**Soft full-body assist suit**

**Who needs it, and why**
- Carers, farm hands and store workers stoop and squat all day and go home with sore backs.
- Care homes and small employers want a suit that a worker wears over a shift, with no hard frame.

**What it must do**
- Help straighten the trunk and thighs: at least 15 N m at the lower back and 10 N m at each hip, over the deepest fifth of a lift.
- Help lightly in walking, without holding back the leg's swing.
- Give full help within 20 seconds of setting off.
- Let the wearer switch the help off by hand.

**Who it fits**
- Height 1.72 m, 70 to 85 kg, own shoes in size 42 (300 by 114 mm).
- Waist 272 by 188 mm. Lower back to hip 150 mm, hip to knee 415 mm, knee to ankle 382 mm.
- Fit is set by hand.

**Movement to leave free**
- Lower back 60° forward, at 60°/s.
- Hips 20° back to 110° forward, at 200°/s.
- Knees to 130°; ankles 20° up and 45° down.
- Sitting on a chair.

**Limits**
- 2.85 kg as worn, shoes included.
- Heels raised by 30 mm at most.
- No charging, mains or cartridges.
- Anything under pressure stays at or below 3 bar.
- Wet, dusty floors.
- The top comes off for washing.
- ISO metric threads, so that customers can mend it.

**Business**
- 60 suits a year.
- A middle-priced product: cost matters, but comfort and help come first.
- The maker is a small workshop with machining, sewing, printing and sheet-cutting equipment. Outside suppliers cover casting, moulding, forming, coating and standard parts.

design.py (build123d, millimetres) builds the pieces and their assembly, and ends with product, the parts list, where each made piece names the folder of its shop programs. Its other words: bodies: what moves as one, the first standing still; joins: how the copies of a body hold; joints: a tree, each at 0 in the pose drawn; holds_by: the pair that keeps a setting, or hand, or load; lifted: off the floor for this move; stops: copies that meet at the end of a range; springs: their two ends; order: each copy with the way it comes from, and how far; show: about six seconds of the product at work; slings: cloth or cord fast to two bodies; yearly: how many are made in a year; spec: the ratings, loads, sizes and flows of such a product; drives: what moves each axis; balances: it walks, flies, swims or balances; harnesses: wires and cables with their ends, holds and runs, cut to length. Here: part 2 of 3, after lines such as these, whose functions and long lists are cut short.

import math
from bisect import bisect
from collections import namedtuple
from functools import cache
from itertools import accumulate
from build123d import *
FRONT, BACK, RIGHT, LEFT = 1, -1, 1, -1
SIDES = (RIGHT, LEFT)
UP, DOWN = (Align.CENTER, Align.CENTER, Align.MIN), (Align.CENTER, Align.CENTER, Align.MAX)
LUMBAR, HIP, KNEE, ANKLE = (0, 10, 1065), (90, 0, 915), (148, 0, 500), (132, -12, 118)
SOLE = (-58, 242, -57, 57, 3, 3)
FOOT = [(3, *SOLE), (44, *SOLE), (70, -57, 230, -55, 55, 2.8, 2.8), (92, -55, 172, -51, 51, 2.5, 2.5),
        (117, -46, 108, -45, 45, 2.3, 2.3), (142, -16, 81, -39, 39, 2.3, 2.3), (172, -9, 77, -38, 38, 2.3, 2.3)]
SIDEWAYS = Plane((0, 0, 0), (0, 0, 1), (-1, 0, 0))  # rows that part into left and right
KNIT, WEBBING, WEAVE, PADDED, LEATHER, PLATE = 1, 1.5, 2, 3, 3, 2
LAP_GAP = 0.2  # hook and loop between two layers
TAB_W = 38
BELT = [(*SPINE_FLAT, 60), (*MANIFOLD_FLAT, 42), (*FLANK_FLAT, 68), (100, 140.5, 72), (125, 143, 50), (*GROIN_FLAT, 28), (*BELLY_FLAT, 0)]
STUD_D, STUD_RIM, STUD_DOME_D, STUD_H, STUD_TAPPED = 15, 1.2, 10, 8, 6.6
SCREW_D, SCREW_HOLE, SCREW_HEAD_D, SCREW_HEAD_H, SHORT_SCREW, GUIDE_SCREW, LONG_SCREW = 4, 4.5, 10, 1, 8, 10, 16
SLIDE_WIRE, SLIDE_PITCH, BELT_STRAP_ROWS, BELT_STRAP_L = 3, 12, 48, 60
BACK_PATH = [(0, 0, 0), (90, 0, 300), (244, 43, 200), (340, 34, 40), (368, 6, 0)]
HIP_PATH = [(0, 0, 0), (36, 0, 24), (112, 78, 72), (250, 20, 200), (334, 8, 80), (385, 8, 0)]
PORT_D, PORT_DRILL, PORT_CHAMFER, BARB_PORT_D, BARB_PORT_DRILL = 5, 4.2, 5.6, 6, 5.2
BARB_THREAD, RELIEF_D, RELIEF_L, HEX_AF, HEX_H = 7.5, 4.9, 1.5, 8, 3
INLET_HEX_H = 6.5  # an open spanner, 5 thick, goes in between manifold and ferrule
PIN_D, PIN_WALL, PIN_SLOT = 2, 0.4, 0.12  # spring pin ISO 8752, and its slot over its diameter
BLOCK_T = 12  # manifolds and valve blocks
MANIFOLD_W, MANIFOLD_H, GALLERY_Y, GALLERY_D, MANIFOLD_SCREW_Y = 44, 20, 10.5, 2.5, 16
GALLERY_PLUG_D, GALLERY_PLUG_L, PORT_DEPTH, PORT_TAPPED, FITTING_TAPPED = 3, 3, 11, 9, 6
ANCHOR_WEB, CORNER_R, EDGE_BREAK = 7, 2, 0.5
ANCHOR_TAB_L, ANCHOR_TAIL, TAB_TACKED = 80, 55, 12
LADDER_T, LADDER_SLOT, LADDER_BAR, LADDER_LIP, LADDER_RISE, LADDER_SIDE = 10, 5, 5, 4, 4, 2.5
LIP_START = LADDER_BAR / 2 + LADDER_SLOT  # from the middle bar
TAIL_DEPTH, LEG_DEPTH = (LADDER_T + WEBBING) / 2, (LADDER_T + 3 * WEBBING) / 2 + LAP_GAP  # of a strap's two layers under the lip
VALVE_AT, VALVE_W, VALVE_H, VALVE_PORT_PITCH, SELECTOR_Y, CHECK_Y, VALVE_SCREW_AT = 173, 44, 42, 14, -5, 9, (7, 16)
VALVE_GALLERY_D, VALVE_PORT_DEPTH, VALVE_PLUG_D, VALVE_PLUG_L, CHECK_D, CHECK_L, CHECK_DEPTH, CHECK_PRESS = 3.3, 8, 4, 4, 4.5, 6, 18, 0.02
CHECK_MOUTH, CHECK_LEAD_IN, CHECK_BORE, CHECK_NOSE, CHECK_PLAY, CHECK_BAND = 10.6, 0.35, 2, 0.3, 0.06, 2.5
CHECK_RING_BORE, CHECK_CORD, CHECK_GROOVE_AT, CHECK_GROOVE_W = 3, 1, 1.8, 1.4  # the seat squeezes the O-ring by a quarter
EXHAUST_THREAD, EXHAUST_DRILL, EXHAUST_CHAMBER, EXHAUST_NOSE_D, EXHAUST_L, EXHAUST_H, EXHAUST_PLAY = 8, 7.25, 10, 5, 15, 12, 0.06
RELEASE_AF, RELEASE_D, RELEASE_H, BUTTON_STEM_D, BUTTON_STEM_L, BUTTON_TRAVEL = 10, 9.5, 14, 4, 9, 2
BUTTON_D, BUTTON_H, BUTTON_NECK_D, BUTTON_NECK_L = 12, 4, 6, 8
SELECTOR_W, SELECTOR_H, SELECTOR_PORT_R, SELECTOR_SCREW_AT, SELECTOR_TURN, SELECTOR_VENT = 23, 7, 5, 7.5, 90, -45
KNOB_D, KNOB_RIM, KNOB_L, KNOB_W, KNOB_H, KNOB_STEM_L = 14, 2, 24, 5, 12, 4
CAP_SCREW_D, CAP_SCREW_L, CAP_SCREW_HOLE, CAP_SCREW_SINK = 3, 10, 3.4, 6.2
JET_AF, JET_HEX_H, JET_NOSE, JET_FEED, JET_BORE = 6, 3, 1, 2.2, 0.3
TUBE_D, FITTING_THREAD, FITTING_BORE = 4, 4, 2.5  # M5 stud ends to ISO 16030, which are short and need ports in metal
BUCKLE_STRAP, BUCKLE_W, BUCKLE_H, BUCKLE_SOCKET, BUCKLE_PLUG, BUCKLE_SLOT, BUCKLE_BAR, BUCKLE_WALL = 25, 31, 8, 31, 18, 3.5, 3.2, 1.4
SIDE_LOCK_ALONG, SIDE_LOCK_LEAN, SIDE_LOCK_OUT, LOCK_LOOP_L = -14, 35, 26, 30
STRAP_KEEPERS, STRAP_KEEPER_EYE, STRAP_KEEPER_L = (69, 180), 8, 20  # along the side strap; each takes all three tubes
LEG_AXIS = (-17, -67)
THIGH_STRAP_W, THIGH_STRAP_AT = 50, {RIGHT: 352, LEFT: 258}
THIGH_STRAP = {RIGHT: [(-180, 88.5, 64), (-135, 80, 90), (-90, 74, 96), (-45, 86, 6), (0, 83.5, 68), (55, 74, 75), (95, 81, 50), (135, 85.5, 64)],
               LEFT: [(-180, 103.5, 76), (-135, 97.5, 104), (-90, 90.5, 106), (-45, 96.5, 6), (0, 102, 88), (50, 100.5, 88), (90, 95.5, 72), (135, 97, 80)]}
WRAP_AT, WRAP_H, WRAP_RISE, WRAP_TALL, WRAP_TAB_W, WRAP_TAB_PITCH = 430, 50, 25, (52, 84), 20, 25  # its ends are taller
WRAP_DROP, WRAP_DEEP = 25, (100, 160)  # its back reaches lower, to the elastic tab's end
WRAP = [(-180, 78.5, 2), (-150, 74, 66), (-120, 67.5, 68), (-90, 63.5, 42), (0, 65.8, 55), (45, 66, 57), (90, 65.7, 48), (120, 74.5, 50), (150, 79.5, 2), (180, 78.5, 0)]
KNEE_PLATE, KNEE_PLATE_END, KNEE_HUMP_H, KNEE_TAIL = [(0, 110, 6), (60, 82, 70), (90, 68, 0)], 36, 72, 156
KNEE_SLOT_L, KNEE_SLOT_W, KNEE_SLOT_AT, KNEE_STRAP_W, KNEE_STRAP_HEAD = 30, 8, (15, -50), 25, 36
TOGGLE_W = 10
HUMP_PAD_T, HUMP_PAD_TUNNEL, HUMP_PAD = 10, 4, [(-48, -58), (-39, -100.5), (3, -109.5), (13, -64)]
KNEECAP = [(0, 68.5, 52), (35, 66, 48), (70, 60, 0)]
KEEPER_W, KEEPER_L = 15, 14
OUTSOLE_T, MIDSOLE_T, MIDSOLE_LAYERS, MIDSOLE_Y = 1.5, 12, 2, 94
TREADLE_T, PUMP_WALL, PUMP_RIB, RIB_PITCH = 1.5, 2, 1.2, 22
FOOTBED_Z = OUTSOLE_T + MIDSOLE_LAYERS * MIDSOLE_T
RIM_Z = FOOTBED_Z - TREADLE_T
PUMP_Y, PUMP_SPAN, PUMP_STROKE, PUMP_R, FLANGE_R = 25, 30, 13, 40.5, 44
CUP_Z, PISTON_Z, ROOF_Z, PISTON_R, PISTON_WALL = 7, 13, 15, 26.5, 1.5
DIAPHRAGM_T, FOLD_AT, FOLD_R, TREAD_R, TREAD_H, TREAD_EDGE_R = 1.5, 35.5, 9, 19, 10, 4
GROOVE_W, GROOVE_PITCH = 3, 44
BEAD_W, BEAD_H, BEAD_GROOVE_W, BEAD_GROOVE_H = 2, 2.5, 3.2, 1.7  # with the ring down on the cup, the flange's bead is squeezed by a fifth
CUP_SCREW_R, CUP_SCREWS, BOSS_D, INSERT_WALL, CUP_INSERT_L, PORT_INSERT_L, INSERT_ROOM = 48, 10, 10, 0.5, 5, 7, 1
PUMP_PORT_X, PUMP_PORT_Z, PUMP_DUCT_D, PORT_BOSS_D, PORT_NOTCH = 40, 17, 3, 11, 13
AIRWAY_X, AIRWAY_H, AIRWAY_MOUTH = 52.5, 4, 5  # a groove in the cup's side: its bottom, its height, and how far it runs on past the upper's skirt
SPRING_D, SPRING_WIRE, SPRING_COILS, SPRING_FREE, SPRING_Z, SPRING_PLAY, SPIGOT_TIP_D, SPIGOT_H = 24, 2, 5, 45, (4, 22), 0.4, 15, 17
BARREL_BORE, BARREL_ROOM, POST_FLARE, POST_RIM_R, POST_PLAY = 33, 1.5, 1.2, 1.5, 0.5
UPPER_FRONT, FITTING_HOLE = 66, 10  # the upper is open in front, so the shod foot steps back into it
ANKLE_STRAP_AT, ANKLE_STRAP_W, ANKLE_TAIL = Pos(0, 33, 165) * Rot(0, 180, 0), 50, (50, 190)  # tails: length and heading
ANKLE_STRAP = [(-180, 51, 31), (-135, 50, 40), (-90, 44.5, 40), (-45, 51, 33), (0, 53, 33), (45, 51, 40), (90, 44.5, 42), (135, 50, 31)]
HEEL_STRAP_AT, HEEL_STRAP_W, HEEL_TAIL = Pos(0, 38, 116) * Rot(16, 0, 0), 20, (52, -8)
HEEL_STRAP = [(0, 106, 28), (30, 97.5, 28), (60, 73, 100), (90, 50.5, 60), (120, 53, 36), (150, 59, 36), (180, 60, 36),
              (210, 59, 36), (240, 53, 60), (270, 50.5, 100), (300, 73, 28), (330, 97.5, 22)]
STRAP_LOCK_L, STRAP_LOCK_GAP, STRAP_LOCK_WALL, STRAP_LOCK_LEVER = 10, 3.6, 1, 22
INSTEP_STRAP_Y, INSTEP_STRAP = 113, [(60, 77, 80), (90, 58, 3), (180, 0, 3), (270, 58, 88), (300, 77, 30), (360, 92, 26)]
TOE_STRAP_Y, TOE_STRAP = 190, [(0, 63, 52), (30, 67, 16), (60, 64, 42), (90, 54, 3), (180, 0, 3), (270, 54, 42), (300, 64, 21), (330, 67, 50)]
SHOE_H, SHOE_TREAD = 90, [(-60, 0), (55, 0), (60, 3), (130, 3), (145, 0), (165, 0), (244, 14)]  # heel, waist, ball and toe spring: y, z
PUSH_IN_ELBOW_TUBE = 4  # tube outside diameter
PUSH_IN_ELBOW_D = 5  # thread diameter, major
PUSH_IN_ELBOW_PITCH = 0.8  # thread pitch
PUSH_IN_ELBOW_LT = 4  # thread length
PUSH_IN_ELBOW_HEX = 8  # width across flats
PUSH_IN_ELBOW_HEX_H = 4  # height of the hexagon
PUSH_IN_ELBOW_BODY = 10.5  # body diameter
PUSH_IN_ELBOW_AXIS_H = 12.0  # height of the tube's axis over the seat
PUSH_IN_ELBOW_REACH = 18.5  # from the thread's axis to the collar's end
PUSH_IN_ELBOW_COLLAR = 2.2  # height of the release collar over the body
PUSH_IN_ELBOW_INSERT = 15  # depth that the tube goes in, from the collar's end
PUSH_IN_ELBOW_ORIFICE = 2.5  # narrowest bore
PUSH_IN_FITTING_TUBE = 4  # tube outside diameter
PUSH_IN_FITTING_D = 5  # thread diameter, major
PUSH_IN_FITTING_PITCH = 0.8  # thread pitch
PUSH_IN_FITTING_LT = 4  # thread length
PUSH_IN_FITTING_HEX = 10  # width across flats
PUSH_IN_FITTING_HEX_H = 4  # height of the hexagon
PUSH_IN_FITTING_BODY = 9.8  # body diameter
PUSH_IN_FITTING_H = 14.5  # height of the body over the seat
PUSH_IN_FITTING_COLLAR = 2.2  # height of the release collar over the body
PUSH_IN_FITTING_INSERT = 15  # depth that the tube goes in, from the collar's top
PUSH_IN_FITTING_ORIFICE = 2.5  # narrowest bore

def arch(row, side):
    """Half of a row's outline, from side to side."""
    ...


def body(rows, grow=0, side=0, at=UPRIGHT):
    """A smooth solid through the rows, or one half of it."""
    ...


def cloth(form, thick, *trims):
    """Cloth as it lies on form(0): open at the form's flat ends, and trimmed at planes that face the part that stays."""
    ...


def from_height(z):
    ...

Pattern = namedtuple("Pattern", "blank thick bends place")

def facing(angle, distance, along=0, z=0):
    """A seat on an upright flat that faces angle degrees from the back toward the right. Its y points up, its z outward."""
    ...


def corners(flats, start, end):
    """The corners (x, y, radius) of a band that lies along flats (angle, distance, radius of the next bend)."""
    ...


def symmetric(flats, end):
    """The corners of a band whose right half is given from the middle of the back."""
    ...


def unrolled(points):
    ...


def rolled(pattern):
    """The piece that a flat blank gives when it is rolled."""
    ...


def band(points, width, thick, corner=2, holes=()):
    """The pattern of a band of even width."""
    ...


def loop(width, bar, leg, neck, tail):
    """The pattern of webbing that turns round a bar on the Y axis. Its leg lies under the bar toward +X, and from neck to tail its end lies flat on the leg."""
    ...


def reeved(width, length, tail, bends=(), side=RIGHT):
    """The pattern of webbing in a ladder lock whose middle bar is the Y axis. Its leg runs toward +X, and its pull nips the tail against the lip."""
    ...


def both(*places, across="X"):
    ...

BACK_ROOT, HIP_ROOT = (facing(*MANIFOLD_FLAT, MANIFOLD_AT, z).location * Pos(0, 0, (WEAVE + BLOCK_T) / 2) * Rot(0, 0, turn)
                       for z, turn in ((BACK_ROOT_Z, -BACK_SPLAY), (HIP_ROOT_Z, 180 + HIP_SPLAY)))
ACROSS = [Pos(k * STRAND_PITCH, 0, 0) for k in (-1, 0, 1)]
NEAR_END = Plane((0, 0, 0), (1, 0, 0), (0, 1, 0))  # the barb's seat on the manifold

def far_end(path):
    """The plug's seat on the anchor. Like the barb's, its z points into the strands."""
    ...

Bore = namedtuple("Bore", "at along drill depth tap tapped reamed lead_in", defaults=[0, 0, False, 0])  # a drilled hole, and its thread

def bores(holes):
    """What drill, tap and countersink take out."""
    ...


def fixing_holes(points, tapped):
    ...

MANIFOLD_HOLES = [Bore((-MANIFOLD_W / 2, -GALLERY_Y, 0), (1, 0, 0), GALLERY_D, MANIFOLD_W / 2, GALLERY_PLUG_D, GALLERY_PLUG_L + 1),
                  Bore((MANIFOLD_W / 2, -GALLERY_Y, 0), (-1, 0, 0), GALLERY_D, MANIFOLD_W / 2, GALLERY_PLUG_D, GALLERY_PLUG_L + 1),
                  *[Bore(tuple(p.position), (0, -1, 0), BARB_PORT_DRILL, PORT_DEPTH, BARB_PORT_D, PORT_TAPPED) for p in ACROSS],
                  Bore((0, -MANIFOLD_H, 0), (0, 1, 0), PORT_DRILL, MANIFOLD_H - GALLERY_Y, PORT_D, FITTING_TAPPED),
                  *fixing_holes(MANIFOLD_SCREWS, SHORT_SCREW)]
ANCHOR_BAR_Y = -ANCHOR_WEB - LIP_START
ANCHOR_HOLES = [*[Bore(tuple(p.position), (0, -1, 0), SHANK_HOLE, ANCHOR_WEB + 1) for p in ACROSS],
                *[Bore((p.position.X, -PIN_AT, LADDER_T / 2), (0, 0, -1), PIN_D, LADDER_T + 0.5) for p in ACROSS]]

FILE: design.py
def make_anchor():
    """The middle bar is cut back on the wearer's side, so that the strap's leg has to bear on its tail."""
    holes = bores(ANCHOR_HOLES)
    with BuildPart() as anchor:
        with BuildSketch():
            RectangleRounded(TAB_W + 3 + 2 * LADDER_SIDE, ANCHOR_WEB + 2 * LIP_START + LADDER_LIP, CORNER_R, align=(Align.CENTER, Align.MAX))
            with Locations([(0, ANCHOR_BAR_Y + k * (LADDER_BAR + LADDER_SLOT) / 2) for k in (1, -1)]):
                SlotOverall(TAB_W + 3, LADDER_SLOT, mode=Mode.SUBTRACT)
        extrude(amount=LADDER_T / 2, both=True)
        with BuildSketch(Plane((0, ANCHOR_BAR_Y, LADDER_T / 2))):
            RectangleRounded(TAB_W + 3, 2 * LIP_START, LADDER_SLOT / 2)
        extrude(amount=-LADDER_RISE, mode=Mode.SUBTRACT)
        levels = anchor.faces().filter_by(Axis.Z).sort_by(Axis.Z)
        chamfer(levels[0].edges() + levels[-1].edges(), EDGE_BREAK)
        for hole in holes:
            add(hole, mode=Mode.SUBTRACT)
    return anchor.part


def anchor_tab_pattern():
    """Elastic, bar-tacked to the knee wrap's lower edge: it gives a few mm in walking, and in a deep squat what the braid can't.
    Its tail sets the hip muscles to the wearer, by 25 each way."""
    return reeved(TAB_W, ANCHOR_TAB_L, [(ANCHOR_TAIL, TAIL_DEPTH, 0)])


def make_anchor_tab():
    return rolled(anchor_tab_pattern())


# ================================================================ Valve block
# Its y points up the strap and its z away from the chest. Three galleries rise from the tubes: the pump's, the hips' and the held air's.
# The outer two run right through, and the check valve lies across between them. The hips' is short, and ends under the selector,
# which is screwed on the face and joins it either to the held air or to the outlet of the quick-exhaust valve.
(LEG_PORT, HIP_PORT, BACK_PORT), (BLEED_PORT, _, RELEASE_PORT) = (
    [Plane((column * VALVE_PORT_PITCH, k * VALVE_H / 2, 0), (0, 0, 1), (0, k, 0)) for column in (-1, 0, 1)] for k in (-1, 1))
(EXHAUST_PORT, CHARGE_PORT), (PLUG_PORT, SAFETY_PORT) = (
    [Plane((k * VALVE_W / 2, y, 0), (0, 0, 1), (k, 0, 0)) for y in (SELECTOR_Y, CHECK_Y)] for k in (-1, 1))
SELECTOR_SEAT = Pos(0, SELECTOR_Y, BLOCK_T / 2)
SELECTOR_PORTS = [(-SELECTOR_PORT_R, 0), (0, -SELECTOR_PORT_R), (SELECTOR_PORT_R, 0)]  # walking, hips, lifting
SELECTOR_SCREWS = [(k * SELECTOR_SCREW_AT, -k * SELECTOR_SCREW_AT) for k in (-1, 1)]
VALVE_SCREWS = [(k * VALVE_SCREW_AT[0], k * VALVE_SCREW_AT[1]) for k in (-1, 1)]
TO_SELECTOR = VALVE_W / 2 - SELECTOR_PORT_R + 1


def port(seat, depth, drill=PORT_DRILL, tap=PORT_D, tapped=FITTING_TAPPED, **more):
    return Bore(tuple(seat.origin), tuple(-seat.z_dir), drill, depth, tap, tapped, **more)


def on_face(x, y):
    return Plane(SELECTOR_SEAT * Pos(x, y))


VALVE_HOLES = [*[port(seat, VALVE_PORT_DEPTH) for seat in (LEG_PORT, BACK_PORT, BLEED_PORT, CHARGE_PORT)], port(RELEASE_PORT, VALVE_H / 2 - CHECK_Y),
               *[port(seat, VALVE_H / 2 + 1, VALVE_GALLERY_D, 0, 0) for seat in (LEG_PORT, BACK_PORT, BLEED_PORT, RELEASE_PORT)],
               port(HIP_PORT, VALVE_H / 2 + SELECTOR_Y - SELECTOR_PORT_R + 1),
               # the check valve's cavity, behind the safety valve: the O-ring passes clear of thread and gallery, then meets a lead-in and a reamed seat
               port(SAFETY_PORT, EXHAUST_CHAMBER, EXHAUST_DRILL, EXHAUST_THREAD),
               port(SAFETY_PORT.offset(-CHECK_MOUTH), CHECK_DEPTH - CHECK_MOUTH, CHECK_D, 0, 0, reamed=True, lead_in=CHECK_LEAD_IN),
               port(CHARGE_PORT, VALVE_W - CHECK_DEPTH + 1, VALVE_GALLERY_D, 0, 0),
               # the quick-exhaust valve's cavity: a ring chamber in the pump's gallery, then a lead-in and a reamed seat for its nose
               port(EXHAUST_PORT, EXHAUST_CHAMBER, EXHAUST_DRILL, EXHAUST_THREAD), port(EXHAUST_PORT, TO_SELECTOR, VALVE_GALLERY_D, 0, 0),
               port(EXHAUST_PORT.offset(-EXHAUST_CHAMBER), EXHAUST_L - EXHAUST_CHAMBER + 0.5, EXHAUST_NOSE_D, 0, 0,
                    reamed=True, lead_in=(EXHAUST_DRILL - EXHAUST_NOSE_D) / 2),
               port(PLUG_PORT, TO_SELECTOR, VALVE_GALLERY_D, VALVE_PLUG_D, VALVE_PLUG_L + 1.2),
               *[port(on_face(*p), BLOCK_T / 2, GALLERY_D, 0, 0) for p in SELECTOR_PORTS],
               *[port(on_face(*p), 9, 2.5, CAP_SCREW_D, 7.5) for p in SELECTOR_SCREWS], *fixing_holes(VALVE_SCREWS, SHORT_SCREW)]


def make_valve_block():
    holes = bores(VALVE_HOLES)
    with BuildPart() as block:
        with BuildSketch():
            RectangleRounded(VALVE_W, VALVE_H, CORNER_R)
        extrude(amount=BLOCK_T / 2, both=True)
        chamfer(block.faces().filter_by(Axis.Z).edges(), EDGE_BREAK)
        for hole in holes:
            add(hole, mode=Mode.SUBTRACT)
    return block.part


# ================================================================ Thighs and knees
def on_leg(along):
    return HIP_ROOT * Plane((LEG_AXIS[0], along, LEG_AXIS[1]), (-1, 0, 0), (0, -1, 0)).location


def lapped(flats, thick):
    """The corners of a strap that goes all round and laps over its own first bend."""
    (a, p, radius), (b, q, _) = flats[:2]
    over, turn = thick + LAP_GAP, math.radians(b - a)
    setback = radius * math.tan(turn / 2) + 6
    return corners([*flats, (a + 360, p + over, radius + over), (b + 360, q + over, 0)],
                   (q - p * math.cos(turn)) / math.sin(turn) - setback, (q * math.cos(turn) - p) / math.sin(turn) + setback)


def thigh_strap_pattern(side):
    return band(lapped(THIGH_STRAP[side], WEBBING), THIGH_STRAP_W, WEBBING)


def make_thigh_strap(side):
    return rolled(thigh_strap_pattern(side))


def wrap_flats(lift):
    return [(angle, distance + lift, radius + lift) for angle, distance, radius in WRAP]


def knee_wrap_pattern(side, lining=False):
    """Weave on a lining of non-slip foam. Its ends stand 35 apart, which the tabs take up."""
    run = unrolled(corners(wrap_flats(-KNIT / 2 if lining else KNIT / 2), 0, 0)[1:-1])
    top = [(0, WRAP_H / 2 + WRAP_RISE), (WRAP_TALL[0], WRAP_H / 2 + WRAP_RISE), (WRAP_TALL[1], WRAP_H / 2)]
    bottom = [(0, -WRAP_H / 2), (WRAP_DEEP[0], -WRAP_H / 2), (WRAP_DEEP[1], -WRAP_H / 2 - WRAP_DROP)]
    half = top[::-1] + bottom
    with BuildSketch() as blank:
        Polygon(*half, *[(run.length - x, y) for x, y in half[::-1]], align=None)
        fillet(blank.vertices().sort_by(Axis.X)[2:-2], WRAP_H)
        ends = blank.vertices().group_by(Axis.X)
        fillet(ends[0] + ends[-1], CORNER_R)
    flat = blank.face() if side == RIGHT else Pos(run.length, 0) * Rot(0, 0, 180) * blank.face()
    return Pattern(flat, KNIT, run.bends, run.place)


def make_knee_wrap(side, lining=False):
    return rolled(knee_wrap_pattern(side, lining))


def wrap_tab_pattern():
    """It is sewn to one end of the knee wrap, and hooks onto the other."""
    flats = wrap_flats(KNIT + WEBBING / 2)
    return band(corners([*flats[-3:-1], *[(angle + 360, *rest) for angle, *rest in flats[:3]]], 10, -8), WRAP_TAB_W, WEBBING)


def make_wrap_tab():
    return rolled(wrap_tab_pattern())


def knee_plate_pattern():
    run = unrolled(symmetric(KNEE_PLATE, KNEE_PLATE_END))
    half, hump = run.length / 2, KNEE_HUMP_H / 2
    crease = run.bends[2][0] - half + 8
    with BuildSketch() as blank:
        with BuildLine():
            Polyline((crease, -hump), (0, -hump), (0, hump), (crease, hump))
            RadiusArc((crease, hump), (70, 6), -48)
            RadiusArc((70, 6), (half - 8, -18), -700)
            RadiusArc((half - 8, -18), (half, -27), 9)
            Line((half, -27), (half - 4, 13 - KNEE_TAIL))
            ThreePointArc((half - 4, 13 - KNEE_TAIL), (half - 17, -KNEE_TAIL), (half - 31, 11 - KNEE_TAIL))
            Line((half - 31, 11 - KNEE_TAIL), (half - 42, -108))
            RadiusArc((half - 42, -108), (70, -44), -96)
            Line((70, -44), (crease, -hump))
        make_face()
        with Locations((half - KNEE_PLATE_END + KNEE_SLOT_AT[0], KNEE_SLOT_AT[1])):
            RectangleRounded(KNEE_SLOT_W, KNEE_SLOT_L, 1, mode=Mode.SUBTRACT)
        mirror(about=Plane.YZ)
    flat = Pos(half, 0) * blank.face()
    return Pattern(flat if flat.normal_at().Z > 0 else -flat, PLATE, run.bends, run.place)


def make_knee_plate():
    return rolled(knee_plate_pattern())


def knee_strap_pattern():
    """It runs round the front of the knee, and each end goes through a slot of the plate and is sewn to a toggle."""
    side, slot = KNEE_PLATE[-1][1], -KNEE_SLOT_AT[0] - (KNEE_SLOT_W - KNIT) / 2
    outside = side + (PLATE + KNIT) / 2
    right = corners(KNEECAP, 0, 0)[1:-1] + [(side - 11, slot, 2), (outside, slot, 1.5), (outside, slot + KNEE_SLOT_W, 0)]
    run = unrolled([(-x, y, r) for x, y, r in right[::-1]] + right)
    with BuildSketch() as blank:
        Rectangle(run.length, KNEE_STRAP_W, align=(Align.MIN, Align.CENTER))
        with Locations((3, 0), (run.length - 3, 0)):
            RectangleRounded(6, KNEE_STRAP_HEAD, 1)
    return Pattern(blank.face(), KNIT, run.bends, run.place)


def make_knee_strap():
    return rolled(knee_strap_pattern())


def make_hump_pad():
    """It stands on the knee wrap astride the anchor tab. The knee plate's hump presses it, which keeps the plate's elastic strap taut."""
    flats = wrap_flats(KNIT)[3:6]
    wrap = corners(flats, 0, 0)
    with BuildPart() as pad:
        with BuildSketch() as outline:
            Polygon(*HUMP_PAD, align=None)
            fillet(outline.vertices().sort_by(Axis.Y)[:2], CORNER_R)
            with BuildLine():
                FilletPolyline([p[:2] for p in wrap], radius=[p[2] for p in wrap[1:-1]])
                Line(wrap[-1][:2], wrap[0][:2])
            make_face(mode=Mode.SUBTRACT)
            with Locations((LEG_AXIS[0], 0)):
                Rectangle(TAB_W + 1, 2 * (flats[1][1] + HUMP_PAD_TUNNEL), mode=Mode.SUBTRACT)
        extrude(amount=HUMP_PAD_T)
    return pad.part


def make_toggle():
    with BuildPart() as toggle:
        with BuildSketch():
            RectangleRounded(TOGGLE_W, KNEE_STRAP_HEAD, CORNER_R)
        extrude(amount=PLATE)
    return toggle.part


def tube_keeper_pattern():
    return loop(KEEPER_W, TUBE_D, KEEPER_L, KEEPER_L / 2, KEEPER_L)


def make_tube_keeper():
    return rolled(tube_keeper_pattern())

def strap_keeper_pattern():
    return loop(KEEPER_W, STRAP_KEEPER_EYE, STRAP_KEEPER_L, STRAP_KEEPER_L / 2, STRAP_KEEPER_L)


def make_strap_keeper():
    return rolled(strap_keeper_pattern())


# ================================================================ Foot wraps and pumps
def sole_outline(inset=0, rear=SOLE[0] - 1, front=SOLE[1] + 1):
    heel, toe, left, right, *fullness = SOLE
    rim = [SIDEWAYS * arch((0, heel + inset, toe - inset, left + inset, right - inset, *fullness), side) for side in SIDES]
    with BuildSketch(mode=Mode.PRIVATE) as outline:
        make_face(rim)
        with Locations((0, (rear + front) / 2)):
            Rectangle(3 * right, front - rear, mode=Mode.INTERSECT)
    return outline.sketch


def sole_layer(outline, thick):
    with BuildPart() as layer:
        extrude(outline, amount=thick, dir=(0, 0, 1))
    return layer.part


def make_outsole():
    """One flat sheet from heel to toe, with openings for the pump's tread and screws."""
    outline = sole_outline()
    with BuildSketch() as sole:
        add(outline)
        with Locations((0, PUMP_Y)):
            SlotCenterToCenter(PUMP_SPAN, 2 * PUMP_R, rotation=90, mode=Mode.SUBTRACT)
        with Locations(CUP_SCREW_SPOTS):
            Circle(CAP_SCREW_SINK / 2, mode=Mode.SUBTRACT)
    return sole_layer(sole.sketch, OUTSOLE_T)


def make_midsole():
    return sole_layer(sole_outline(rear=MIDSOLE_Y), MIDSOLE_T)


def make_footbed():
    return sole_layer(sole_outline(), WEBBING)


def foot_form(grow):
    return body(FOOT, grow, at=SIDEWAYS)


def make_upper():
    """Its skirt is cemented round the pump, above and below the cup's airways, and keeps dust and splashes off the intake."""
    boot = cloth(foot_form, WEBBING, Plane.XZ.offset(-UPPER_FRONT))
    with BuildPart() as upper:
        add(boot)
        with BuildSketch(Plane.YZ):
            with Locations((PUMP_Y, PUMP_PORT_Z)):
                Circle(FITTING_HOLE / 2)
        extrude(amount=2 * PUMP_PORT_X, mode=Mode.SUBTRACT)
    return upper.part


def tailed(points, length, heading):
    """A strap's corners, and a tail that stands off its end."""
    *closed, end = points
    tail = Vector(end[:2]) + Vector(length, 0).rotate(Axis.Z, heading)
    return [*closed, (*end[:2], 6), (tail.X, tail.Y, 0)]


def ankle_strap_pattern():
    """Its end narrows to a tab, by which it is pulled open."""
    run = unrolled(tailed(lapped(ANKLE_STRAP, PADDED), *ANKLE_TAIL))
    with BuildSketch() as blank:
        RectangleRounded(run.bends[-1].start - 1, ANKLE_STRAP_W, CORNER_R, align=(Align.MIN, Align.CENTER))
        RectangleRounded(run.length, HEEL_STRAP_W, 4, align=(Align.MIN, Align.CENTER))
    return Pattern(blank.face(), PADDED, run.bends, run.place)


def make_ankle_strap():
    return rolled(ankle_strap_pattern())


def heel_strap_pattern():
    return band(tailed(lapped(HEEL_STRAP, WEBBING), *HEEL_TAIL), HEEL_STRAP_W, WEBBING, 4)


def make_heel_strap():
    return rolled(heel_strap_pattern())


def instep_strap_pattern():
    """Like the toe strap, it is sewn across the footbed and closes over the shoe by hook and loop."""
    return band(lapped(INSTEP_STRAP, WEBBING), TAB_W, WEBBING)


def make_instep_strap():
    return rolled(instep_strap_pattern())


def toe_strap_pattern():
    return band(lapped(TOE_STRAP, WEBBING), BUCKLE_STRAP, WEBBING)


def make_toe_strap():
    return rolled(toe_strap_pattern())


# The heel is a fixed, flat block: clamp ring, cup and treadle. Only the diaphragm's soft tread moves. Under a lifted foot the spring pushes it
# out until its fold is taut; a step presses it flush, and the wearer stands on the block's whole rim.
PUMP_AXIS, PUMP_SECTION = Axis((0, PUMP_Y, 0), (0, 0, 1)), Plane.XZ.offset(-PUMP_Y)
PUMP_CENTRES = {k: (0, PUMP_Y + k * PUMP_SPAN / 2, 0) for k in (BACK, FRONT)}
CUP_SCREW_SPOTS = [Vector(centre) + Vector(k * CUP_SCREW_R, 0).rotate(Axis.Z, 360 * i / (CUP_SCREWS - 2))
                   for k, centre in PUMP_CENTRES.items() for i in range(CUP_SCREWS // 2)]
CUP_SCREW_Z = OUTSOLE_T + CAP_SCREW_D
PUMP_PORTS = [Plane((side * PUMP_PORT_X, PUMP_Y, PUMP_PORT_Z), (0, 1, 0), (side, 0, 0)) for side in SIDES]  # the outer takes the tube, the inner the intake


def oval(section):
    """The solid that a half section (r, z) gives, carried round both centres."""
    with BuildPart(mode=Mode.PRIVATE) as solid:
        for k, centre in PUMP_CENTRES.items():
            face = Plane(centre, (k, 0, 0), (0, -k, 0)) * section.face()
            revolve(face, Axis(centre, (0, 0, 1)), 180)
            extrude(face, PUMP_SPAN, dir=(0, -k, 0))
    return solid.part


def dish(grow):
    """The room under the cup's roof. Piston and fold all but fill it, so little air stays behind."""
    radius = ROOF_Z - CUP_Z - grow
    with BuildSketch() as section:
        Rectangle(FOLD_AT - radius, ROOF_Z + grow, align=Align.MIN)
        Rectangle(FOLD_AT, ROOF_Z, align=Align.MIN)
        with Locations((FOLD_AT, ROOF_Z)):
            Circle(radius, mode=Mode.SUBTRACT)
    return oval(section)


def barrel():
    """The outside of the piston's barrel, which plugs into the tread."""
    with BuildPart(mode=Mode.PRIVATE) as plug:
        with Locations((0, PUMP_Y, SPRING_Z[0] - PISTON_WALL)):
            Cylinder(BARREL_BORE / 2 + PISTON_WALL, SPRING_Z[1] - SPRING_Z[0] + PISTON_WALL - POST_PLAY, align=UP)
        fillet(plug.edges().sort_by(Axis.Z)[0], PISTON_WALL)
    return plug.part


def make_pump_cup():
    """The roof of the air chamber, ribbed both ways inside the heel's wall. The treadle closes it to a box."""
    outside, room = sole_outline(front=MIDSOLE_Y), sole_outline(PUMP_WALL, front=MIDSOLE_Y - PUMP_WALL)
    chamber, roof, floor = dish(0), dish(PUMP_WALL), CUP_Z + BEAD_GROOVE_H + TREADLE_T
    well, rim = BARREL_BORE / 2 + PISTON_WALL + BARREL_ROOM, (BARREL_BORE - POST_PLAY) / 2 - POST_RIM_R
    seat, mouth, airway = SPRING_D / 2 + SPRING_PLAY, SPRING_Z[0] + POST_PLAY, UPPER_FRONT + AIRWAY_MOUTH - PUMP_Y
    with BuildPart() as cup:
        with BuildSketch(Plane.XY.offset(CUP_Z)):
            add(outside)
        extrude(amount=RIM_Z - CUP_Z)
        with BuildSketch(Plane.XY.offset(floor)):
            add(room)
            with Locations((0, PUMP_Y)):
                with GridLocations(RIB_PITCH, 0, 3, 1):
                    Rectangle(PUMP_RIB, 2 * MIDSOLE_Y, mode=Mode.SUBTRACT)
                with GridLocations(0, RIB_PITCH, 1, 5):
                    Rectangle(2 * MIDSOLE_Y, PUMP_RIB, mode=Mode.SUBTRACT)
                with GridLocations(2 * (PUMP_PORT_X + PORT_NOTCH), 0, 2, 1):
                    Rectangle(2 * (PORT_NOTCH + PUMP_WALL), PORT_NOTCH + 2 * PUMP_WALL, mode=Mode.SUBTRACT)
                with GridLocations(2 * (AIRWAY_X + PORT_NOTCH), 0, 2, 1):
                    Rectangle(2 * (PORT_NOTCH + PUMP_WALL), airway + PUMP_WALL, align=(Align.CENTER, Align.MIN), mode=Mode.SUBTRACT)
        extrude(amount=RIM_Z, mode=Mode.SUBTRACT)
        add(roof)
        with Locations((0, PUMP_Y, ROOF_Z)):
            Cylinder(well + PUMP_WALL, RIM_Z - ROOF_Z, align=UP)
        with Locations([spot + (0, 0, CUP_Z) for spot in CUP_SCREW_SPOTS]):
            Cylinder(BOSS_D / 2, CAP_SCREW_L, align=UP)
        with Locations(PUMP_PORTS):
            Cylinder(PORT_BOSS_D / 2, PORT_NOTCH, align=DOWN)
            Cylinder(PUMP_DUCT_D / 2 + PUMP_WALL, PUMP_PORT_X, align=DOWN)
        with Locations((0, PUMP_Y, CUP_Z)):
            Box(2 * PUMP_PORT_X, RIB_PITCH, PUMP_PORT_Z - CUP_Z - PUMP_WALL, align=UP)
        split(bisect_by=from_height(CUP_Z))
        add(chamber, mode=Mode.SUBTRACT)
        with Locations((0, PUMP_Y)):
            Cylinder(well, SPRING_Z[1], align=UP, mode=Mode.SUBTRACT)
        with BuildSketch(Plane((0, PUMP_Y, CUP_Z))):
            SlotCenterToCenter(PUMP_SPAN, 2 * FLANGE_R - BEAD_W + BEAD_GROOVE_W, rotation=90)
            SlotCenterToCenter(PUMP_SPAN, 2 * FLANGE_R - BEAD_W - BEAD_GROOVE_W, rotation=90, mode=Mode.SUBTRACT)
        extrude(amount=BEAD_GROOVE_H, mode=Mode.SUBTRACT)
        with Locations([spot + (0, 0, CUP_Z) for spot in CUP_SCREW_SPOTS]):
            Cylinder(CAP_SCREW_D / 2 + INSERT_WALL, CUP_SCREW_Z + CAP_SCREW_L + INSERT_ROOM - CUP_Z, align=UP, mode=Mode.SUBTRACT)
        with BuildSketch(Plane((0, PUMP_Y, floor))):  # bays that shelter fitting and intake
            with GridLocations(2 * (PUMP_PORT_X + PORT_NOTCH), 0, 2, 1):
                Rectangle(2 * PORT_NOTCH, PORT_NOTCH)
        extrude(amount=RIM_Z, mode=Mode.SUBTRACT)
        with BuildSketch(Plane((0, PUMP_Y, floor))):  # airways under the skirt, by which the bays breathe and drain
            with GridLocations(2 * (AIRWAY_X + PORT_NOTCH), 0, 2, 1):
                Rectangle(2 * PORT_NOTCH, airway, align=(Align.CENTER, Align.MIN))
        extrude(amount=AIRWAY_H, mode=Mode.SUBTRACT)
        with Locations(PUMP_PORTS):
            Cylinder(PORT_D / 2 + INSERT_WALL, PORT_INSERT_L + INSERT_ROOM, align=DOWN, mode=Mode.SUBTRACT)
            Cylinder(PUMP_DUCT_D / 2, PUMP_PORT_X, align=DOWN, mode=Mode.SUBTRACT)
        with Locations((0, PUMP_Y, ROOF_Z)):  # the duct is open along the whole roof, so the piston can't shut it
            Box(2 * (FOLD_AT - ROOF_Z + CUP_Z), PUMP_WALL, PUMP_PORT_Z - ROOF_Z, align=UP, mode=Mode.SUBTRACT)
        with BuildSketch(PUMP_SECTION):  # the hollow post that seats the spring and guides the piston
            Polygon((0, SPRING_Z[1]), (0, mouth), (rim, mouth), (seat + PUMP_WALL + POST_FLARE, mouth + POST_RIM_R), (seat + PUMP_WALL, SPRING_Z[1]), align=None)
            with Locations((rim, mouth + POST_RIM_R)):
                Circle(POST_RIM_R)
            Polygon((0, SPRING_Z[1]), (0, mouth), (seat + POST_FLARE, mouth), (seat, SPRING_Z[1]), align=None, mode=Mode.SUBTRACT)
        revolve(axis=PUMP_AXIS)
    return cup.part


def make_treadle():
    """The plate under the shoe's heel, bonded on the cup's wall and ribs."""
    return sole_layer(sole_outline(front=MIDSOLE_Y), TREADLE_T)


def make_clamp_ring():
    """It carries the wearer, and holds the diaphragm's flange in a rebate whose lip is rounded under the fold."""
    outside = sole_outline(front=MIDSOLE_Y)
    with BuildPart() as ring:
        with BuildSketch(Plane.XY.offset(OUTSOLE_T)):
            add(outside)
            with Locations((0, PUMP_Y)):
                SlotCenterToCenter(PUMP_SPAN, 2 * PUMP_R, rotation=90, mode=Mode.SUBTRACT)
        extrude(amount=CUP_Z - OUTSOLE_T)
        with BuildSketch(Plane((0, PUMP_Y, CUP_Z))):
            SlotCenterToCenter(PUMP_SPAN, 2 * FLANGE_R - BEAD_W + BEAD_GROOVE_W, rotation=90)
        extrude(amount=-DIAPHRAGM_T, mode=Mode.SUBTRACT)
        fillet(ring.faces().filter_by(Axis.Z).sort_by(Axis.Z)[1].inner_wires()[0].edges(), DIAPHRAGM_T)
        with Locations([Plane(spot + (0, 0, OUTSOLE_T), z_dir=(0, 0, -1)) for spot in CUP_SCREW_SPOTS]):
            CounterBoreHole(CAP_SCREW_HOLE / 2, CAP_SCREW_SINK / 2, CAP_SCREW_D)
    return ring.part


def make_diaphragm():
    """Tread, fold and beaded flange are one moulding. The fold is wide and thick enough to keep its shape under suction."""
    on_fold = lambda radius, z, side: (FOLD_AT + side * math.sqrt(radius ** 2 - (ROOF_Z - z) ** 2), z)
    outer, under, crest = FOLD_R + DIAPHRAGM_T, CUP_Z - DIAPHRAGM_T, CUP_Z + BEAD_H - BEAD_W / 2
    with BuildSketch() as section:
        with BuildLine():
            below = ThreePointArc(on_fold(outer, TREAD_H, -1), (FOLD_AT, ROOF_Z - outer), on_fold(outer, under, 1))
            above = ThreePointArc(on_fold(FOLD_R, PISTON_Z, -1), (FOLD_AT, ROOF_Z - FOLD_R), on_fold(FOLD_R, CUP_Z, 1))
            bead = CenterArc((FLANGE_R - BEAD_W / 2, crest), BEAD_W / 2, 0, 180)
            Polyline(above @ 0, (0, PISTON_Z), (0, 0), (TREAD_R, 0), below @ 0)
            Polyline(below @ 1, (FLANGE_R, under), bead @ 0)
            Polyline(bead @ 1, (FLANGE_R - BEAD_W, CUP_Z), above @ 1)
        make_face()
        for corner, radius in (((TREAD_R, 0), TREAD_EDGE_R), (below @ 0, 1), (below @ 1, 2), (above @ 1, 2 + DIAPHRAGM_T)):
            fillet(section.vertices().sort_by_distance(corner)[0], radius)
    rubber, plug = oval(section), barrel()
    with BuildPart() as diaphragm:
        add(rubber)
        add(plug, mode=Mode.SUBTRACT)
        with BuildSketch(Plane((0, PUMP_Y, 0), (0, 1, 0), (1, 0, 0))):
            with GridLocations(GROOVE_PITCH, 0, 2, 1):
                Circle(GROOVE_W / 2)
        extrude(amount=PISTON_R, both=True, mode=Mode.SUBTRACT)
    return diaphragm.part


def make_piston():
    """Spring and floor both press it into the tread. Its barrel runs in silicone grease on the cup's post, which takes the scuff of a step;
    only the post's round rim touches, so the tread tilts with the floor and can't jam."""
    plug = barrel()
    with BuildPart() as piston:
        with BuildSketch(Plane((0, PUMP_Y, PISTON_Z))):
            SlotCenterToCenter(PUMP_SPAN, 2 * PISTON_R, rotation=90)
        extrude(amount=ROOF_Z - PISTON_Z)
        chamfer(piston.faces().filter_by(Axis.Z).edges(), EDGE_BREAK)
        add(plug)
        with Locations(piston.faces().sort_by(Axis.Z)[-1]):
            CounterSinkHole(BARREL_BORE / 2, BARREL_BORE / 2 + EDGE_BREAK, SPRING_Z[1] - SPRING_Z[0] - POST_PLAY, 90)
        with Locations((0, PUMP_Y, SPRING_Z[0])):
            Cone(SPRING_D / 2 - SPRING_WIRE - SPRING_PLAY, SPIGOT_TIP_D / 2, SPIGOT_H, align=UP)
    return piston.part


def make_pump_spring():
    return disc(SPRING_D, SPRING_Z[1] - SPRING_Z[0], SPRING_D - 2 * SPRING_WIRE)


def disc(diameter, thick, bore=0):
    with BuildPart() as part:
        Cylinder(diameter / 2, thick, align=UP)
        if bore:
            Hole(bore / 2)
    return part.part


# ================================================================ Bought parts
def make_dome_stud():
    with BuildPart() as stud:
        Cylinder(STUD_DOME_D / 2, STUD_H, align=UP)
        fillet(stud.edges().group_by(Axis.Z)[-1], 0.4 * STUD_DOME_D)
        Cylinder(STUD_D / 2, STUD_RIM, align=UP)
        Cylinder(SCREW_D / 2, STUD_TAPPED, align=UP, mode=Mode.SUBTRACT)
    return stud.part


def make_wafer_screw(length):
    with BuildPart() as screw:
        Cylinder(SCREW_D / 2, length, align=DOWN)
        chamfer(screw.edges().group_by(Axis.Z)[0], 0.4)
        Cylinder(SCREW_HEAD_D / 2, SCREW_HEAD_H, align=UP)
        with BuildSketch(Plane.XY.offset(SCREW_HEAD_H)):
            RegularPolygon(1, 6, major_radius=False)
        extrude(amount=-2, mode=Mode.SUBTRACT)
    return screw.part


def make_cap_screw():
    with BuildPart() as screw:
        Cylinder(CAP_SCREW_D / 2, CAP_SCREW_L, align=DOWN)
        chamfer(screw.edges().group_by(Axis.Z)[0], 0.3)
        Cylinder(5.5 / 2, CAP_SCREW_D, align=UP)
        with BuildSketch(Plane.XY.offset(CAP_SCREW_D)):
            RegularPolygon(2.5 / 2, 6, major_radius=False)
        extrude(amount=-1.3, mode=Mode.SUBTRACT)
    return screw.part


def make_insert(diameter, length):
    with BuildPart() as insert:
        Cylinder(diameter / 2 + INSERT_WALL, length, align=DOWN)
        Hole(diameter / 2)
    return insert.part


def make_spring_pin(diameter, length, wall):
    with BuildPart() as pin:
        Cylinder(diameter / 2, length)
        chamfer(pin.edges().filter_by(GeomType.CIRCLE), wall / 2)
        Hole(diameter / 2 - wall)
        with Locations((0, -diameter / 2, 0)):
            Box(PIN_SLOT * diameter, diameter, length, mode=Mode.SUBTRACT)
    return pin.part


def make_gallery_plug(diameter, length):
    with BuildPart() as screw:
        Cylinder(diameter / 2, length, align=DOWN)
        chamfer(screw.edges().group_by(Axis.Z)[0], 0.4)
        with BuildSketch():
            RegularPolygon(diameter / 4, 6, major_radius=False)
        extrude(amount=-0.4 * length, mode=Mode.SUBTRACT)
    return screw.part


def make_bleed_jet():
    with BuildPart() as jet:
        Cylinder(PORT_D / 2, FITTING_THREAD, align=DOWN)
        chamfer(jet.edges().group_by(Axis.Z)[0], 0.4)
        with BuildSketch():
            RegularPolygon(JET_AF / 2, 6, major_radius=False)
        extrude(amount=JET_HEX_H)
        with Locations((0, 0, JET_HEX_H)):
            Cone(0.45 * JET_AF, 0.3 * JET_AF, JET_NOSE, align=UP)
            Cylinder(JET_FEED / 2, JET_HEX_H + FITTING_THREAD, align=DOWN, mode=Mode.SUBTRACT)
        Hole(JET_BORE / 2)
    return jet.part


def port_unit(flats, diameter, length, bore=FITTING_BORE, push_in=False, stud=PORT_D):
    """A fitting or valve with a threaded stud and a captive seal; what moves inside it isn't drawn."""
    with BuildPart() as unit:
        Cylinder(diameter / 2, length - 2.2 * push_in, align=UP)
        chamfer(unit.edges().group_by(Axis.Z)[-1], 0.5)
        with BuildSketch():
            RegularPolygon(flats / 2, 6, major_radius=False)
        extrude(amount=min(4, length - 1))
        Cylinder(stud / 2, FITTING_THREAD, align=DOWN)
        chamfer(unit.edges().group_by(Axis.Z)[0], 0.5)
        if push_in:
            Cylinder(TUBE_D / 2 + 1, length, align=UP)
            with Locations((0, 0, length)):
                Cylinder(TUBE_D / 2 + 2, 1.1, align=DOWN)  # release collar
                Cylinder(TUBE_D / 2 + 0.1, 15, align=DOWN, mode=Mode.SUBTRACT)
        if bore:
            Hole(bore / 2)
    return unit.part


def make_push_in_elbow_stud():
    with BuildPart() as stud:
        with BuildSketch():
            RegularPolygon(PUSH_IN_ELBOW_HEX / 2, 6, major_radius=False)
        extrude(amount=PUSH_IN_ELBOW_HEX_H)
        Cylinder(PUSH_IN_ELBOW_D / 2, PUSH_IN_ELBOW_LT, align=(Align.CENTER, Align.CENTER, Align.MAX))
        chamfer(stud.faces().sort_by(Axis.Z)[0].edges(), PUSH_IN_ELBOW_PITCH * 0.6)
        Cylinder(PUSH_IN_ELBOW_ORIFICE / 2 + 1, PUSH_IN_ELBOW_HEX_H + 4, align=(Align.CENTER, Align.CENTER, Align.MIN))  # the body swivels on this
        Cylinder(PUSH_IN_ELBOW_ORIFICE / 2, 80, mode=Mode.SUBTRACT)
    return stud.part


def make_push_in_elbow_body():
    up, out = (Align.CENTER, Align.CENTER, Align.MIN), (0, 90, 0)
    with BuildPart() as body:
        with Locations((0, 0, PUSH_IN_ELBOW_HEX_H + 0.1)):
            Cylinder(PUSH_IN_ELBOW_BODY / 2, PUSH_IN_ELBOW_AXIS_H - PUSH_IN_ELBOW_HEX_H - 0.1, align=up)
        with Locations(Location((0, 0, PUSH_IN_ELBOW_AXIS_H), out)):
            Cylinder(PUSH_IN_ELBOW_BODY / 2, PUSH_IN_ELBOW_REACH - PUSH_IN_ELBOW_COLLAR, align=up)
            Sphere(PUSH_IN_ELBOW_BODY / 2)
        chamfer(body.faces().sort_by(Axis.X)[-1].edges(), 0.6)
        with Locations((0, 0, PUSH_IN_ELBOW_HEX_H)):
            Cylinder(PUSH_IN_ELBOW_ORIFICE / 2 + 1.05, 4.1, align=up, mode=Mode.SUBTRACT)
            Cylinder(PUSH_IN_ELBOW_ORIFICE / 2, PUSH_IN_ELBOW_AXIS_H - PUSH_IN_ELBOW_HEX_H, align=up, mode=Mode.SUBTRACT)
        with Locations(Location((0, 0, PUSH_IN_ELBOW_AXIS_H), out)):
            Cylinder(PUSH_IN_ELBOW_ORIFICE / 2, PUSH_IN_ELBOW_REACH, align=up, mode=Mode.SUBTRACT)
        with Locations(Location((PUSH_IN_ELBOW_REACH - PUSH_IN_ELBOW_INSERT, 0, PUSH_IN_ELBOW_AXIS_H), out)):
            Cylinder(PUSH_IN_ELBOW_TUBE / 2 + 0.1, PUSH_IN_ELBOW_INSERT, align=up, mode=Mode.SUBTRACT)  # the tube stops here
        with Locations(Location((PUSH_IN_ELBOW_REACH - PUSH_IN_ELBOW_COLLAR - 6, 0, PUSH_IN_ELBOW_AXIS_H), out)):
            Cylinder(PUSH_IN_ELBOW_TUBE / 2 + 1, 6, align=up, mode=Mode.SUBTRACT)  # room for the collar's sleeve
    return body.part


def make_push_in_elbow_collar():
    up, out, x = (Align.CENTER, Align.CENTER, Align.MIN), (0, 90, 0), PUSH_IN_ELBOW_REACH - PUSH_IN_ELBOW_COLLAR
    with BuildPart() as collar:
        with Locations(Location((x - 4.5, 0, PUSH_IN_ELBOW_AXIS_H), out)):
            Cylinder(PUSH_IN_ELBOW_TUBE / 2 + 0.95, 4.5 + PUSH_IN_ELBOW_COLLAR, align=up)
        with Locations(Location((x + 1.1, 0, PUSH_IN_ELBOW_AXIS_H), out)):
            Cylinder(PUSH_IN_ELBOW_TUBE / 2 + 2, PUSH_IN_ELBOW_COLLAR - 1.1, align=up)
        chamfer(collar.faces().sort_by(Axis.X)[-1].edges(), 0.3)
        with Locations(Location((x, 0, PUSH_IN_ELBOW_AXIS_H), out)):
            Cylinder(PUSH_IN_ELBOW_TUBE / 2 + 0.1, 20, mode=Mode.SUBTRACT)
    return collar.part


def make_push_in_fitting_body():
    up, down = (Align.CENTER, Align.CENTER, Align.MIN), (Align.CENTER, Align.CENTER, Align.MAX)
    with BuildPart() as body:
        Cylinder(PUSH_IN_FITTING_BODY / 2, PUSH_IN_FITTING_H, align=up)
        chamfer(body.faces().sort_by(Axis.Z)[-1].edges(), 0.6)
        with BuildSketch():
            RegularPolygon(PUSH_IN_FITTING_HEX / 2, 6, major_radius=False)
        extrude(amount=PUSH_IN_FITTING_HEX_H)
        Cylinder(PUSH_IN_FITTING_D / 2, PUSH_IN_FITTING_LT, align=down)
        chamfer(body.faces().sort_by(Axis.Z)[0].edges(), PUSH_IN_FITTING_PITCH * 0.6)
        Cylinder(PUSH_IN_FITTING_ORIFICE / 2, 2 * PUSH_IN_FITTING_H + 2 * PUSH_IN_FITTING_LT, mode=Mode.SUBTRACT)
        with Locations((0, 0, PUSH_IN_FITTING_H)):
            Cylinder(PUSH_IN_FITTING_TUBE / 2 + 0.1, PUSH_IN_FITTING_INSERT - PUSH_IN_FITTING_COLLAR, align=down, mode=Mode.SUBTRACT)  # the tube stops here
            Cylinder(PUSH_IN_FITTING_TUBE / 2 + 1, 6, align=down, mode=Mode.SUBTRACT)  # room for the collar's sleeve
    return body.part


def make_push_in_fitting_collar():
    up = (Align.CENTER, Align.CENTER, Align.MIN)
    with BuildPart() as collar:
        with Locations((0, 0, PUSH_IN_FITTING_H - 4.5)):
            Cylinder(PUSH_IN_FITTING_TUBE / 2 + 0.95, 4.5 + PUSH_IN_FITTING_COLLAR, align=up)
        with Locations((0, 0, PUSH_IN_FITTING_H + 1.1)):
            Cylinder(PUSH_IN_FITTING_TUBE / 2 + 2, PUSH_IN_FITTING_COLLAR - 1.1, align=up)
        chamfer(collar.faces().sort_by(Axis.Z)[-1].edges(), 0.3)
        with Locations((0, 0, PUSH_IN_FITTING_H)):
            Cylinder(PUSH_IN_FITTING_TUBE / 2 + 0.1, 20, mode=Mode.SUBTRACT)
    return collar.part


def make_release_valve():
    blank = port_unit(RELEASE_AF, RELEASE_D, RELEASE_H)
    with BuildPart() as valve:
        add(blank)
        with Locations((0, 0, RELEASE_H)):
            Hole(BUTTON_STEM_D / 2 + 0.05, BUTTON_STEM_L + 0.5)
    return valve.part


def make_release_button():
    """A mushroom: finger and thumb pull it out again by its neck."""
    with BuildPart() as button:
        with Locations((0, 0, BUTTON_NECK_L)):
            Cylinder(BUTTON_D / 2, BUTTON_H, align=UP)
        fillet(button.edges().filter_by(GeomType.CIRCLE), 1)
        Cylinder(BUTTON_NECK_D / 2, BUTTON_NECK_L, align=UP)
        Cylinder(BUTTON_STEM_D / 2, BUTTON_STEM_L, align=DOWN)
    return button.part


def make_check_valve():
    """It goes in nose first, so the O-ring meets only the seat as reamed; the plain band behind it is the press fit.
    The held air pushes the nose against the cone at the seat's end. Its poppet and spring aren't drawn."""
    land, band, band_start = (CHECK_D - CHECK_PLAY) / 2, (CHECK_D + CHECK_PRESS) / 2, CHECK_L - CHECK_BAND
    with BuildPart() as valve:
        with BuildSketch(Plane.XZ):
            Polygon((0, 0), (land - EDGE_BREAK, 0), (land, CHECK_NOSE), (land, band_start - CHECK_NOSE),
                    (band, band_start), (band, CHECK_L), (0, CHECK_L), align=None)
            with Locations((CHECK_RING_BORE / 2, CHECK_GROOVE_AT)):
                Rectangle(CHECK_CORD, CHECK_GROOVE_W, align=(Align.MIN, Align.CENTER), mode=Mode.SUBTRACT)
        revolve(axis=Axis.Z)
        Hole(CHECK_BORE / 2)
    return valve.part


def make_o_ring(bore, cord):
    with BuildPart() as ring:
        Torus((bore + cord) / 2, cord / 2)
    return ring.part


def make_exhaust_valve():
    """Air comes in from the ring chamber, however the stem's cross hole stands, and leaves by the nose. Once the inlet's pressure falls,
    the nose vents through the silencer in the head. Its cup seal and O-rings aren't drawn."""
    head = port_unit(RELEASE_AF, RELEASE_D, EXHAUST_H, 0, stud=EXHAUST_THREAD)
    with BuildPart() as valve:
        add(head)
        Cylinder((EXHAUST_NOSE_D - EXHAUST_PLAY) / 2, EXHAUST_L, align=DOWN)
        chamfer(valve.edges().group_by(Axis.Z)[0], EDGE_BREAK)
        Cylinder(FITTING_BORE / 2 + 0.25, EXHAUST_L, align=DOWN, mode=Mode.SUBTRACT)
        with Locations(Plane((0, 0, VALVE_PORT_PITCH - VALVE_W / 2), z_dir=(0, 1, 0))):
            Hole(FITTING_BORE / 2)
    return valve.part


def make_selector_valve():
    """A rotary disc valve that seals on the block's face with an O-ring round each port. Only its passage for lifting is drawn."""
    with BuildPart() as valve:
        with BuildSketch():
            RectangleRounded(SELECTOR_W, SELECTOR_W, CORNER_R)
        extrude(amount=SELECTOR_H)
        with Locations([(*p, SELECTOR_H) for p in SELECTOR_SCREWS]):
            CounterBoreHole(CAP_SCREW_HOLE / 2, CAP_SCREW_SINK / 2, CAP_SCREW_D)
        with Locations((0, 0, SELECTOR_H)):
            Hole(BUTTON_STEM_D / 2 + 0.05, KNOB_STEM_L)
        with BuildSketch():
            SlotArc(Edge.make_circle(SELECTOR_PORT_R, start_angle=270, end_angle=360), GALLERY_D)
        extrude(amount=GALLERY_D, dir=(0, 0, 1), mode=Mode.SUBTRACT)
    return valve.part


def make_selector_button():
    """A wing for finger and thumb: upright for lifting, across for walking, aslant for lifting with the pump vented."""
    with BuildPart() as knob:
        with BuildSketch():
            SlotOverall(KNOB_L, KNOB_W, rotation=90)
        extrude(amount=KNOB_H)
        fillet(knob.edges().group_by(Axis.Z)[-1], 1.5)
        Cylinder(KNOB_D / 2, KNOB_RIM, align=UP)
        Cylinder(BUTTON_STEM_D / 2, KNOB_STEM_L + LAP_GAP, align=DOWN)
    return knob.part


def make_slide():
    with BuildPart() as slide:
        with BuildSketch(mode=Mode.PRIVATE) as eye:
            RectangleRounded(SLIDE_PITCH, TAB_W + 2 * SLIDE_WIRE, 2.5)
        with BuildSketch(Plane.XZ):
            with Locations((SLIDE_PITCH / 2, 0)):
                Circle(SLIDE_WIRE / 2)
        sweep(path=eye.wire())
    return slide.part


def make_ladder_lock():
    fixed = LIP_START + LADDER_BAR / 2
    with BuildPart() as lock:
        with BuildSketch(Plane.XZ):
            with Locations(((LADDER_LIP - LADDER_BAR - 1) / 2, 0)):
                RectangleRounded(2 * LIP_START + LADDER_BAR + LADDER_LIP + 1, LADDER_T, CORNER_R)
        extrude(amount=BUCKLE_W / 2, both=True)
        with BuildSketch(Plane.XZ):
            with Locations((LIP_START, 0)):
                Rectangle(3 * LIP_START, LADDER_T, align=(Align.MAX, Align.CENTER))
            with Locations((0, LADDER_RISE / 2)):
                RectangleRounded(LADDER_BAR, LADDER_T - LADDER_RISE, 1, mode=Mode.SUBTRACT)
            with Locations((-fixed, (LADDER_BAR - LADDER_T) / 2)):
                Circle((LADDER_BAR - LAP_GAP) / 2, mode=Mode.SUBTRACT)
        extrude(amount=BUCKLE_W / 2 - LADDER_SIDE, both=True, mode=Mode.SUBTRACT)
    return lock.part

def make_strap_lock():
    """A frame round both layers of the heel strap, with its lever shut."""
    width, height = HEEL_STRAP_W + 4 * STRAP_LOCK_WALL, STRAP_LOCK_GAP + 2 * STRAP_LOCK_WALL
    with BuildPart() as lock:
        with BuildSketch(Plane.XY.offset(STRAP_LOCK_GAP / 2)):
            RectangleRounded(STRAP_LOCK_LEVER, width, 4)
        extrude(amount=3 * STRAP_LOCK_WALL)
        fillet(lock.edges().group_by(Axis.Z)[-1], 1.5 * STRAP_LOCK_WALL)
        Box(STRAP_LOCK_L, width, height)
        Box(STRAP_LOCK_L, HEEL_STRAP_W, STRAP_LOCK_GAP, mode=Mode.SUBTRACT)
    return lock.part


BUCKLE_POCKET = BUCKLE_SOCKET - 1.6 * BUCKLE_BAR - BUCKLE_SLOT


def make_buckle_socket():
    with BuildPart() as socket:
        with BuildSketch():
            RectangleRounded(BUCKLE_SOCKET, BUCKLE_W, 3, align=(Align.MAX, Align.CENTER))
            with Locations([(-13.5, side * 19) for side in SIDES]):  # bays for the fingers
                Ellipse(7, 8, mode=Mode.SUBTRACT)
        extrude(amount=BUCKLE_H)
        with BuildSketch(Plane.XZ):
            Polygon((0, 0), (0, BUCKLE_H), (-16, BUCKLE_H), (-BUCKLE_SOCKET, 0.7 * BUCKLE_H), (-BUCKLE_SOCKET, 0.3 * BUCKLE_H), (-16, 0), align=None)
        extrude(amount=BUCKLE_W, both=True, mode=Mode.INTERSECT)
        with Locations((-BUCKLE_POCKET / 2, 0, BUCKLE_H / 2)):
            Box(BUCKLE_POCKET, BUCKLE_STRAP + 1, BUCKLE_H - 2 * BUCKLE_WALL, mode=Mode.SUBTRACT)
        with Locations((-13, 0, BUCKLE_H / 2)):
            Box(14, BUCKLE_W + 1, BUCKLE_H - 2 * BUCKLE_WALL, mode=Mode.SUBTRACT)
        with Locations((BUCKLE_BAR + BUCKLE_SLOT / 2 - BUCKLE_SOCKET, 0)):
            Box(BUCKLE_SLOT, BUCKLE_STRAP + 1, 3 * BUCKLE_H, mode=Mode.SUBTRACT)
    return socket.part


def make_buckle_plug():
    with BuildPart() as plug:
        with BuildSketch(Plane.XY.offset(BUCKLE_WALL + 0.2)):
            Polygon((1, 10), (1, 12.8), (-6.2, 12.8), (-6.2, 15.5), (-14, 14.5), (1 - BUCKLE_POCKET, 7.5), (1 - BUCKLE_POCKET, 5), (-14, 10), align=None)
            mirror(about=Plane.XZ)
            with Locations((-8, 0)):
                Rectangle(18, 4)
        extrude(amount=BUCKLE_H - 2 * BUCKLE_WALL - 0.4, dir=(0, 0, 1))
        with BuildSketch(Plane.XZ):
            Polygon((0.1, 0), (4, 0), (BUCKLE_PLUG, 0.3 * BUCKLE_H), (BUCKLE_PLUG, 0.7 * BUCKLE_H), (4, BUCKLE_H), (0.1, BUCKLE_H), align=None)
        extrude(amount=BUCKLE_W / 2, both=True)
        with Locations([(BUCKLE_PLUG - BUCKLE_BAR - BUCKLE_SLOT / 2 - k * (BUCKLE_BAR + BUCKLE_SLOT), 0) for k in (0, 1)]):
            Box(BUCKLE_SLOT, BUCKLE_STRAP + 1, 3 * BUCKLE_H, mode=Mode.SUBTRACT)
    return plug.part


def make_shoe():
    last, tread = foot_form(-0.3), FOOTBED_Z + WEBBING
    with BuildPart() as shoe:
        add(last)
        with BuildSketch(Plane((0, 0, tread), (0, 1, 0), (1, 0, 0))):
            Polygon(*SHOE_TREAD, (SHOE_TREAD[-1][0], SHOE_H), (SHOE_TREAD[0][0], SHOE_H), align=None)
        extrude(amount=SHOE_H, both=True, mode=Mode.INTERSECT)
        with BuildSketch(Plane.XY.offset(tread + SHOE_H)):
            with Locations((0, 20)):
                SlotOverall(110, 64, rotation=90)
        extrude(amount=-65, mode=Mode.SUBTRACT)
    return shoe.part


# ================================================================ Places. Bundles count: right back, right hip, left back, left hip
def on_valve(*seats):
    return [block * seat.location for block in VALVES for seat in seats]


INWARD = Rot(180, 0, 0)
IN_BELT = INWARD * Pos(0, 0, WEAVE / 2)
ROOTS = both(BACK_ROOT, HIP_ROOT)
NEAR_ENDS = [root * shift * NEAR_END.location for root in ROOTS for shift in ACROSS]
ANCHORS = [root * far_end(path).location for root, path in zip(ROOTS, (BACK_PATH, HIP_PATH) * 2)]
FAR_ENDS = [anchor * shift for anchor in ANCHORS for shift in ACROSS]
NEAR_COLLARS = [end * Pos(0, 0, INLET_HEX_H) for end in NEAR_ENDS]
FAR_COLLARS = [[anchor * shift * Pos(0, 0, HEX_H) for shift in ACROSS] for anchor in ANCHORS]
ANCHOR_BARS = [anchor * Plane((0, 0, ANCHOR_BAR_Y), (0, 0, -1), (0, 1, 0)).location for anchor in ANCHORS]
SIDE_LOCKS = both(facing(*BELT[3][:2], SIDE_LOCK_ALONG, LUMBAR[2]).location * Rot(0, 0, 90 - SIDE_LOCK_LEAN)
                  * Pos(SIDE_LOCK_OUT, 0, (WEAVE + LADDER_T) / 2 + WEBBING), across="Y")
FIXED_BAR = Pos(-LIP_START - LADDER_BAR / 2, 0, (LADDER_BAR - LADDER_T) / 2) * Rot(0, 0, 180)
GALLERY_ENDS = [root * Plane(h.at, z_dir=-Vector(h.along)).location for root in ROOTS for h in MANIFOLD_HOLES[:2]]
ELBOWS = both(*(root * Plane((0, -MANIFOLD_H, 0), (k, 0, 0), (0, -1, 0)).location for root, k in ((BACK_ROOT, 1), (HIP_ROOT, -1))), across="Y")
